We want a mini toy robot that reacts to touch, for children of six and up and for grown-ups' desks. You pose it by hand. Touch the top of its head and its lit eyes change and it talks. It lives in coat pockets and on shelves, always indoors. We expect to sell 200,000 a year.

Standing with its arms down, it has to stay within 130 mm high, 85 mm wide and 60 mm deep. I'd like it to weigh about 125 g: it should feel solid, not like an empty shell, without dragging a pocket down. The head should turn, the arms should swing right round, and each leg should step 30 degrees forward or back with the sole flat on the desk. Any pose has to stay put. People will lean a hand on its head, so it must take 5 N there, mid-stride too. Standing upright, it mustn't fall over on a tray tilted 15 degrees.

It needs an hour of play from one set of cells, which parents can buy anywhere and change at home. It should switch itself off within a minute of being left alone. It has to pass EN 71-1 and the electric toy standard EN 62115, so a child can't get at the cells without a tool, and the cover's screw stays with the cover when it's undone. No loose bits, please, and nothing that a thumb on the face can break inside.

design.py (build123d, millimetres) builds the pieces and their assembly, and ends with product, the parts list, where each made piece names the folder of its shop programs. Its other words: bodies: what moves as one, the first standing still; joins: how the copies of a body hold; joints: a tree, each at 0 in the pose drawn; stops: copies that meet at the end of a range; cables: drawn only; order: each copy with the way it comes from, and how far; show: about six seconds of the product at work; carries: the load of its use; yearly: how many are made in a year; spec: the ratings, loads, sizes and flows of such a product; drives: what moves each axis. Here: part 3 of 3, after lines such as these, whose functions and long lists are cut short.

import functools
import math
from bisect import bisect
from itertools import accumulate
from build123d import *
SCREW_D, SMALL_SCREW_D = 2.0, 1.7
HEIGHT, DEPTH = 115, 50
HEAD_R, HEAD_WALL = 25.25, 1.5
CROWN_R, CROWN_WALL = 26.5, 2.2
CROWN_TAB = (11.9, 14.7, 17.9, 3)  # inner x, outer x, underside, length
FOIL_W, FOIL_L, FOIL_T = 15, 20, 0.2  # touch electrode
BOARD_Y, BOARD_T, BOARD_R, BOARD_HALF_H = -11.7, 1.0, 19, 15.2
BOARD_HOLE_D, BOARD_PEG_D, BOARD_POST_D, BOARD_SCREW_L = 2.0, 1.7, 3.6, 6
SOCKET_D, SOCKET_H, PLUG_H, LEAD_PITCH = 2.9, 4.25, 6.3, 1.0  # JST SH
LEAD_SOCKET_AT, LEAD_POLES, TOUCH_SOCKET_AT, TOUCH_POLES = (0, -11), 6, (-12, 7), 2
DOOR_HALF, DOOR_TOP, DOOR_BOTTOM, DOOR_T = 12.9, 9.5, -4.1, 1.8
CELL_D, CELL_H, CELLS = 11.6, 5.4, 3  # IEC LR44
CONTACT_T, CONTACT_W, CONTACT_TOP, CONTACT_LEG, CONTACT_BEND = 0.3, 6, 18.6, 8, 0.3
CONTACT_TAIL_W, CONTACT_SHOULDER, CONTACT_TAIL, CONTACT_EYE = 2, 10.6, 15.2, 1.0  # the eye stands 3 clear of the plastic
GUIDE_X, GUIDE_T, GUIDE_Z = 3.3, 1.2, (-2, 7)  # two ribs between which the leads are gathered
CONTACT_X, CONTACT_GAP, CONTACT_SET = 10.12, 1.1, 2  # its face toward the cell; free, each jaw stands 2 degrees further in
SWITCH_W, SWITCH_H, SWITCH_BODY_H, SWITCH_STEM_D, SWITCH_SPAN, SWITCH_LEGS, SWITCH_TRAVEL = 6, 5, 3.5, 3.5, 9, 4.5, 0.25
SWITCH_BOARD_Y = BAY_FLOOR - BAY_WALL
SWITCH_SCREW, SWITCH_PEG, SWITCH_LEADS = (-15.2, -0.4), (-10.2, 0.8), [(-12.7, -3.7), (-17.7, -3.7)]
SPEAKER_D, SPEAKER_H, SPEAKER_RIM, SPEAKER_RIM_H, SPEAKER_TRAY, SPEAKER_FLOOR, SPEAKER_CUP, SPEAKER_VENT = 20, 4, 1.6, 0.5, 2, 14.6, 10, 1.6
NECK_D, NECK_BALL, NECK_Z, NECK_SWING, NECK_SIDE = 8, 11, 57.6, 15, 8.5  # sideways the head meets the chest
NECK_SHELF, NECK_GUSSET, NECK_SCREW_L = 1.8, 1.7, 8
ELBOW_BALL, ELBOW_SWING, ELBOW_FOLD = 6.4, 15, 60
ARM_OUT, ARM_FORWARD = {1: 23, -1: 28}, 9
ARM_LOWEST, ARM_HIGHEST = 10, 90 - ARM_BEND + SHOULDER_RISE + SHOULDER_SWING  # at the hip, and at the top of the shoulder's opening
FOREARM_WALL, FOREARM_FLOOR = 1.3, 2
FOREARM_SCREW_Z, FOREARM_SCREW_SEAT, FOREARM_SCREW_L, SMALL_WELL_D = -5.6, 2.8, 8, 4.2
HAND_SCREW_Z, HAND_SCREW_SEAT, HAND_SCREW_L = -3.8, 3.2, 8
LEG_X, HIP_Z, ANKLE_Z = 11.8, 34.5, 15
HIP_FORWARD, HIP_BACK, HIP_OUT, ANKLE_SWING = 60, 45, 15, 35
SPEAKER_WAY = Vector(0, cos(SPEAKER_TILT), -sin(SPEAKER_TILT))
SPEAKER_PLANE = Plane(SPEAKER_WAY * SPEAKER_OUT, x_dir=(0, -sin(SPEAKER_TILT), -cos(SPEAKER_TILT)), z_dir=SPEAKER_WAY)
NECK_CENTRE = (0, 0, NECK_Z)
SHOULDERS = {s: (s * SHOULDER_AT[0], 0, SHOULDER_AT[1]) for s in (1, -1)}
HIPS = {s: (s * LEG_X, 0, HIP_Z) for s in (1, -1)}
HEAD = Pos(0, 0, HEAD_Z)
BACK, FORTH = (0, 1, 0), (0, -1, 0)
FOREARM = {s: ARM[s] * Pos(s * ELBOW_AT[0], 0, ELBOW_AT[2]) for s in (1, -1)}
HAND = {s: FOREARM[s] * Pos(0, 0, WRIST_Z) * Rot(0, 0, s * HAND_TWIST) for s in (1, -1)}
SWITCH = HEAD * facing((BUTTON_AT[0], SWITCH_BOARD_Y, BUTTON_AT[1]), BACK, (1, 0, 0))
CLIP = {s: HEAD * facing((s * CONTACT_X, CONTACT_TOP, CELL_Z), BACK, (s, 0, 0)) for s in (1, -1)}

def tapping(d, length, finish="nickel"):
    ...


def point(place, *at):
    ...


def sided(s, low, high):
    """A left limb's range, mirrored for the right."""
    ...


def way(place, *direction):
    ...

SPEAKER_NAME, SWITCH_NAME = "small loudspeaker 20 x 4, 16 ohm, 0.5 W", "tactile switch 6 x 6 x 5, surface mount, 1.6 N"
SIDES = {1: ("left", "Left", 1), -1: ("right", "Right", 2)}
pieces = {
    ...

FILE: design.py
    "Neck screw": tapping(SCREW_D, NECK_SCREW_L), "Board screw": tapping(SMALL_SCREW_D, BOARD_SCREW_L), "Forearm screw": tapping(SMALL_SCREW_D, FOREARM_SCREW_L), "Hand screw": tapping(SMALL_SCREW_D, HAND_SCREW_L, "blackened steel"),
    "Cell": {"bought": "alkaline button cell LR44, 1.5 V, 120 mAh", "material": "steel", "finish": "nickel", "grams": 2},
    "Speaker basket": {"bought": SPEAKER_NAME, "material": "zinc steel", "finish": "zinc steel", "grams": 2.4},
    "Speaker cone": {"bought": SPEAKER_NAME, "material": "polyester film", "finish": "black", "grams": 0.08, "flexible": True},
    "Speaker gasket": {"bought": SPEAKER_NAME, "material": "grey board", "finish": "grey", "grams": 0.04},
    "Speaker terminals": {"bought": SPEAKER_NAME, "material": "epoxy board with solder pads", "finish": "green", "grams": 0.01},
    "Switch body": {"bought": SWITCH_NAME, "material": "pa6", "finish": "black plastic", "grams": 0.25},
    "Switch stem": {"bought": SWITCH_NAME, "material": "pom", "finish": "grey plastic", "grams": 0.034},
    "Lead socket": {"bought": "JST SH board socket BM06B-SRSS-TB, 6 poles, 1 A", "material": "pa6", "finish": "#e8e0c8 plastic", "grams": 0.11},
    "Lead plug": {"bought": "JST SH plug SHR-06V-S with crimp contacts, 6 poles, 1 A", "material": "pa6", "finish": "white plastic", "grams": 0.09},
    "Touch socket": {"bought": "JST SH board socket BM02B-SRSS-TB, 2 poles, 1 A", "material": "pa6", "finish": "#e8e0c8 plastic", "grams": 0.05},
    "Touch plug": {"bought": "JST SH plug SHR-02V-S with a crimp contact, 2 poles, 1 A", "material": "pa6", "finish": "white plastic", "grams": 0.04},
}

bodies = {
    "torso": ["Torso front-1", "Torso rear-1", "Socket liner-1", "Socket liner-2", "Torso screw-1"],
    "head": ["Neck post-1", "Neck screw-1", "Head front-1", "Head rear-1", "Crown-1", "Touch electrode-1", "Ear-1", "Ear-2", "Visor rim-1", "Visor window-1", "Dot mask-1", "Diffuser-1", "Main board-1",
             "Lead socket-1", "Lead plug-1", "Touch socket-1", "Touch plug-1", "Switch board-1", "Switch body-1", "Speaker basket-1", "Speaker cone-1", "Speaker gasket-1", "Speaker terminals-1",
             "Contact clip-1", "Contact clip-2", "Contact spring-1", "Battery door-1", "Door screw-1",
             *(f"Head screw-{k}" for k in (1, 2, 3, 4)), *(f"Board screw-{k}" for k in (1, 2, 3)), *(f"Cell-{k + 1}" for k in range(CELLS))],
    "button": ["Button-1", "Switch stem-1"],
}
# Balls and wrists turn all round, and no lead passes them. Every screw is driven home on a closed seam, and squeezed rubber holds every pose.
joints = [
    {"name": "neck", "type": "ball", "on": "torso", "moves": "head", "at": NECK_CENTRE, "axis": [0, 0, 1],
     "range": {"tilt": [-NECK_SIDE, NECK_SIDE], "lean": [-NECK_SWING, NECK_SWING]}, "holds_by": ["Socket liner-1", "Neck post-1"]},
    {"name": "button", "type": "slide", "on": "head", "moves": "button", "at": point(SWITCH, 0, 0, SWITCH_H), "axis": FORTH, "range": [0, SWITCH_TRAVEL]},
]
for s, (side, Side, k) in SIDES.items():
    bodies[f"{side} upper arm"] = [f"Upper arm-{k}"]
    bodies[f"{side} forearm"] = [f"{Side} forearm front-1", f"{Side} forearm rear-1", f"Forearm panel-{k}", f"Forearm pad-{2 * k - 1}", f"Forearm pad-{2 * k}", f"Forearm screw-{k}"]
    bodies[f"{side} hand"] = [f"Hand-{k}", f"Cuff cover-{k}", f"Hand screw-{k}"]
    bodies[f"{side} leg"] = [f"Leg link-{k}"]
    bodies[f"{side} foot"] = [f"{Side} foot outer-1", f"{Side} foot inner-1", *(f"{name}-{2 * k - i}" for name in ("Friction pad", "Foot screw") for i in (1, 0))]
    joints += [
        {"name": f"{side} shoulder", "type": "ball", "on": "torso", "moves": f"{side} upper arm", "at": SHOULDERS[s], "axis": [-1, 0, 0],
         "range": {"tilt": [-20, 20], "lean": sided(s, ARM_LOWEST - ARM_OUT[s], ARM_HIGHEST - ARM_OUT[s])}, "holds_by": ["Socket liner-1", f"Upper arm-{k}"]},
        {"name": f"{side} elbow", "type": "ball", "on": f"{side} upper arm", "moves": f"{side} forearm", "at": point(FOREARM[s], 0, 0, 0), "axis": way(FOREARM[s], 0, 0, 1),
         "range": {"tilt": [-ELBOW_SWING, ELBOW_SWING], "lean": sided(s, -ELBOW_FOLD, ELBOW_SWING)}, "after": {f"{side} shoulder.turn": 90},
         "holds_by": [f"Forearm pad-{2 * k - 1}", f"Upper arm-{k}"]},
        {"name": f"{side} wrist", "type": "hinge", "on": f"{side} forearm", "moves": f"{side} hand", "at": point(HAND[s], 0, 0, FOREARM_FLOOR / 2), "axis": way(HAND[s], 0, 0, 1),
         "holds_by": [f"Forearm pad-{2 * k}", f"Hand-{k}"]},
        # A leg's twist ends where its foot meets the other one
        {"name": f"{side} hip", "type": "ball", "on": "torso", "moves": f"{side} leg", "at": HIPS[s], "axis": [0, 0, 1], "lifted": True,
         "range": {"tilt": sided(s, -HIP_OUT, 3), "lean": [-HIP_BACK, HIP_FORWARD], "turn": sided(s, -25, 40)}, "after": {f"{SIDES[-s][0]} hip.tilt": s * HIP_OUT},
         "holds_by": ["Socket liner-1", f"Leg link-{k}"]},
        {"name": f"{side} ankle", "type": "hinge", "on": f"{side} leg", "moves": f"{side} foot", "at": [s * LEG_X, 0, ANKLE_Z], "axis": [-1, 0, 0], "lifted": True,
         "range": [-ANKLE_SWING, ANKLE_SWING], "holds_by": [f"Friction pad-{2 * k - 1}", f"Leg link-{k}"]},
    ]


def put(*copies, side=None, travel=30, **more):
    return {"put": list(copies), **({"from": side, "travel": travel} if side else {}), **more}


def group(name, *steps):
    return {"group": name, "steps": list(steps)}

def arm_steps(s):
    side, Side, k = SIDES[s]
    behind, cuff_back = way(FOREARM[s], 0, 1, 0), way(HAND[s], 0, 1, 0)
    return [
        group(f"{side} hand", put(f"Hand-{k}"), put(f"Cuff cover-{k}", side=cuff_back), put(f"Hand screw-{k}", side=cuff_back)),
        group(f"{side} arm", put(f"{Side} forearm front-1"), put(f"Forearm pad-{2 * k - 1}", f"Forearm pad-{2 * k}", side=behind), put(f"Forearm panel-{k}", side=behind),
              put(f"Upper arm-{k}", side=behind), put(f"@{side} hand", side=behind), put(f"{Side} forearm rear-1", side=behind), put(f"Forearm screw-{k}", side=behind)),
    ]


def leg_steps(s):
    side, Side, k = SIDES[s]
    inward = [-s, 0, 0]
    return group(f"{side} leg", put(f"{Side} foot outer-1"), put(f"Friction pad-{2 * k - 1}", side=inward), put(f"Leg link-{k}", side=inward), put(f"Friction pad-{2 * k}", side=inward),
                 put(f"{Side} foot inner-1", side=inward), put(f"Foot screw-{2 * k - 1}", f"Foot screw-{2 * k}", side=inward))


order = [
    group("main board", put("Main board-1"), put("Lead socket-1", "Touch socket-1", side=BACK)),
    group("switch", put("Switch board-1"), put("Switch body-1", "Switch stem-1", side=BACK)),
    group("minus contact", put("Contact clip-2"), put("Contact spring-1", side=[1, 0, 0])),
    group("crown", put("Crown-1"), put("Touch electrode-1", side=[0, 0, -1])),
    group("back of the head", put("Head rear-1"), put("Speaker basket-1", "Speaker cone-1", "Speaker gasket-1", "Speaker terminals-1", side=FORTH, travel=40),
          put("Contact clip-1", side=BACK), put("@minus contact", side=BACK), put("Button-1", side=FORTH), put("@switch", side=FORTH), put("Board screw-3", side=FORTH)),
    group("head", put("Head front-1"), put("Visor window-1", side=FORTH), put("Visor rim-1", side=FORTH),
          *(put(copy, side=BACK, travel=40) for copy in ("Dot mask-1", "Diffuser-1", "@main board")),
          put("Board screw-1", "Board screw-2", side=BACK), put("Neck post-1", side=BACK), put("Neck screw-1", side=[0, 0, 1], travel=55),
          put("@crown", path=[[0, CROWN_TAB[3] + 0.3, 0], [0, 0, 20]]), put("Touch plug-1", side=BACK, travel=8), put("Ear-1", "Ear-2", side=BACK), put("Lead plug-1", side=BACK),
          put("@back of the head", side=BACK, travel=40), put(*(f"Head screw-{k}" for k in (1, 2, 3, 4)), side=BACK)),
    *arm_steps(1), *arm_steps(-1), leg_steps(1), leg_steps(-1),
    group("back of the torso", put("Torso rear-1"), put("Socket liner-2", side=FORTH)),
    put("Torso front-1"), put("Socket liner-1", side=BACK), put("@head", side=BACK, travel=50),
    *(put(f"@{side} {limb}", side=BACK, travel=50) for side, _, _ in SIDES.values() for limb in ("arm", "leg")),
    put("@back of the torso", side=BACK, travel=40), put("Torso screw-1", side=BACK),
    *(put(f"Cell-{k + 1}", side=BACK) for k in range(CELLS)),
    put("Battery door-1", side=BACK, turn={"at": point(HEAD, 0, HEAD_R - DOOR_T, DOOR_TOP), "axis": [1, 0, 0], "angle": 22}), put("Door screw-1", side=BACK),
]


def lead(colour, *way_points):
    """A lead of 30 AWG through points and directions in the head."""
    return {"d": 0.6, "finish": f"{colour} plastic", "through": [["head", point(HEAD, *at), list(heading)] for at, heading in way_points]}


def folded(pole):
    """From a pole of the six-way plug up under the crown, over, and down between the guide ribs."""
    x, z = ((LEAD_POLES + 1) / 2 - pole) * LEAD_PITCH, LEAD_SOCKET_AT[1]
    return [((x, PLUG_Y, z), BACK), ((x, PLUG_Y + LEAD_BEND, z + LEAD_BEND), UP), ((x, PLUG_Y + LEAD_BEND, FOLD_Z), UP),
            ((x, FOLD_Y - LEAD_BEND, FOLD_Z + LEAD_BEND), BACK), ((x, FOLD_Y, FOLD_Z), DOWN), ((x, FOLD_Y, GUIDE_Z[0]), DOWN)]


def to_contact(s):
    """Round the foot of a guide rib, and into the eye of that side's contact."""
    eye = point(HEAD.inverse() * CLIP[s], CONTACT_T + CONTACT_GAP, (CONTACT_W - CONTACT_TAIL_W) / 2, CONTACT_TAIL_W / 2 - CONTACT_TAIL)
    return [((s * 5.3, FOLD_Y, -5), (s, 0, 0)), ((s * 8.1, FOLD_Y, -2.4), UP), (eye, (s, 0, 0))]


UP, DOWN, LEAD_BEND = (0, 0, 1), (0, 0, -1), 2.6
PLUG_Y = BOARD_Y + BOARD_T + PLUG_H
FOLD_Y, FOLD_Z = PLUG_Y + 3 * LEAD_BEND, 19
SPEAKER_PADS = [point(Location(SPEAKER_PLANE), s * SPEAKER_CUP * 0.1, -(SPEAKER_FLOOR + SPEAKER_CUP) / 4, -SPEAKER_TRAY - 1.3) for s in (-1, 1)]

# One rail: 4.5 V from three LR44 in series; 22 mA for the eyes, 90 mA peak for the voice, which the firmware keeps to a third of the time, a few microamperes asleep.
# Shorted, the cells give under 0.5 A, which leads and plug bear, so there is no fuse.
# The rear shell's six leads end in one keyed plug on the main board, each on a pole of its own (1 A a pole):
#   1, 6  cells, plus and minus; a Schottky diode guards against reversed cells
#   2, 3  speaker, driven by the voice chip through Q1 and 27 ohm
#   4, 5  power button, on the controller's wake-up input
# They are 74 to 84 mm long, so that the rear shell lies beside the front one while the plug goes in; they then fold between the guide ribs.
# The crown's electrode has a lead and a plug of its own, on the controller's capacitive input. The other ends are soldered, with a dab of glue for relief.
# The 18 LEDs are on the board itself, scanned as 6 columns and 3 rows. There are no motors, so there is no stop circuit.
cables = [
    lead("red", *folded(1), *to_contact(1)),
    *(lead("yellow", *folded(pole), (via, (0.7, 0.3, -0.7)), (pad, SPEAKER_WAY)) for pole, via, pad in zip((2, 3), ((3.6, 4.4, -7), (3, 4, -8.8)), SPEAKER_PADS)),
    *(lead("blue", *folded(pole), (via, (-1, 0, 0)), ((x, SWITCH_BOARD_Y - BOARD_T, z), BACK)) for pole, via, (x, z) in zip((5, 4), ((-6.5, 2.6, -6.8), (-8, 1.8, -8.4)), SWITCH_LEADS)),
    lead("black", *folded(6), *to_contact(-1)),
    lead("white", ((TOUCH_SOCKET_AT[0] + LEAD_PITCH / 2, PLUG_Y, TOUCH_SOCKET_AT[1]), BACK), ((-11, -1.8, 10), UP), ((-9.5, -1.8, 16), UP), ((-9, 0.6, 18.6), BACK), ((-9, 3, 16), DOWN),
         ((-8.5, 3, 13.5), DOWN), ((-7.5, 5.4, 11), (0.3, 1, 0)), ((-6.5, 7.8, 13.5), UP), ((-6, 7.8, math.sqrt((CROWN_R - CROWN_WALL - FOIL_T - 0.1) ** 2 - 6**2 - 7.8**2)), UP)),
]


def move(seconds, **to):
    """A step of the show; left_hip__lean stands for "left hip.lean"."""
    return {"move": {name.replace("__", ".").replace("_", " "): value for name, value in to.items()}, "seconds": seconds}


show = [
    move(0.2, button=SWITCH_TRAVEL),
    {**move(0.2, button=0), "light": True},
    move(0.6, neck__turn=35, neck__lean=-8, left_shoulder__lean=20, left_elbow__turn=-60),
    move(0.8, neck__turn=-25, neck__lean=0, neck__tilt=6, left_shoulder__lean=0, left_elbow__turn=0, right_shoulder__turn=135, right_shoulder__lean=8, right_wrist=90),
    move(0.3, right_elbow__lean=20, right_wrist=40),
    move(0.3, right_elbow__lean=-8, right_wrist=120),
    move(0.8, neck__turn=0, neck__tilt=0, neck__lean=12, right_shoulder__turn=75, right_shoulder__lean=0, right_elbow__lean=45, right_wrist=0,
         left_shoulder__turn=75, left_elbow__lean=-45, left_wrist=-90),
    move(0.7, neck__lean=0, left_shoulder__turn=-35, left_elbow__lean=0, left_wrist=0, right_elbow__lean=15, left_hip__lean=35, left_ankle=-35),
    move(0.25, left_ankle=-18),
    move(0.25, left_ankle=-35),
    move(0.5, left_hip__lean=0, left_ankle=0, left_shoulder__turn=20, right_shoulder__turn=20, right_elbow__lean=0),
    move(0.5, right_hip__lean=35, right_ankle=-35, left_shoulder__turn=75, right_shoulder__turn=-35),
    move(0.6, right_hip__lean=0, right_ankle=0, left_shoulder__turn=0, right_shoulder__turn=0),
]

product = {
    "name": "Mini touch-responsive toy robot",
    "yearly": 200000,
    "pieces": pieces,
    "bodies": bodies,
    "joints": joints,
    "joins": [
        ["Touch electrode-1", "Crown-1", "glue"], ["Speaker gasket-1", "Head rear-1", "glue"], ["Visor rim-1", "Head front-1", "glue"],
        ["Lead socket-1", "Main board-1", "solder"], ["Touch socket-1", "Main board-1", "solder"], ["Switch body-1", "Switch board-1", "solder"],
        ["Lead plug-1", "Lead socket-1", "press"], ["Touch plug-1", "Touch socket-1", "press"],  # a friction lock holds each, and it comes out by hand
        ["Contact spring-1", "Contact clip-2", "solder"], ["Contact clip-1", "Head rear-1", "snap"], ["Contact clip-2", "Head rear-1", "snap"],
        ["Socket liner-1", "Torso front-1", "press"], ["Socket liner-2", "Torso rear-1", "press"],  # by their eyes, on the dowel posts
    ],
    "stops": [{"joint": f"{side} ankle", "at": end * ANKLE_SWING, "between": [f"Leg link-{k}", f"{Side} foot outer-1"]} for side, Side, k in SIDES.values() for end in (1, -1)],
    "drives": [],  # every joint is posed by hand; the toy has no motor
    "carries": [{"on": ["Crown-1"], "newtons": 5}],
    "cables": cables,
    "order": order,
    "show": show,
    "spec": {"size": [None, DEPTH, HEIGHT], "grams": 125, "volts": 4.5, "run_hours": 1},
}
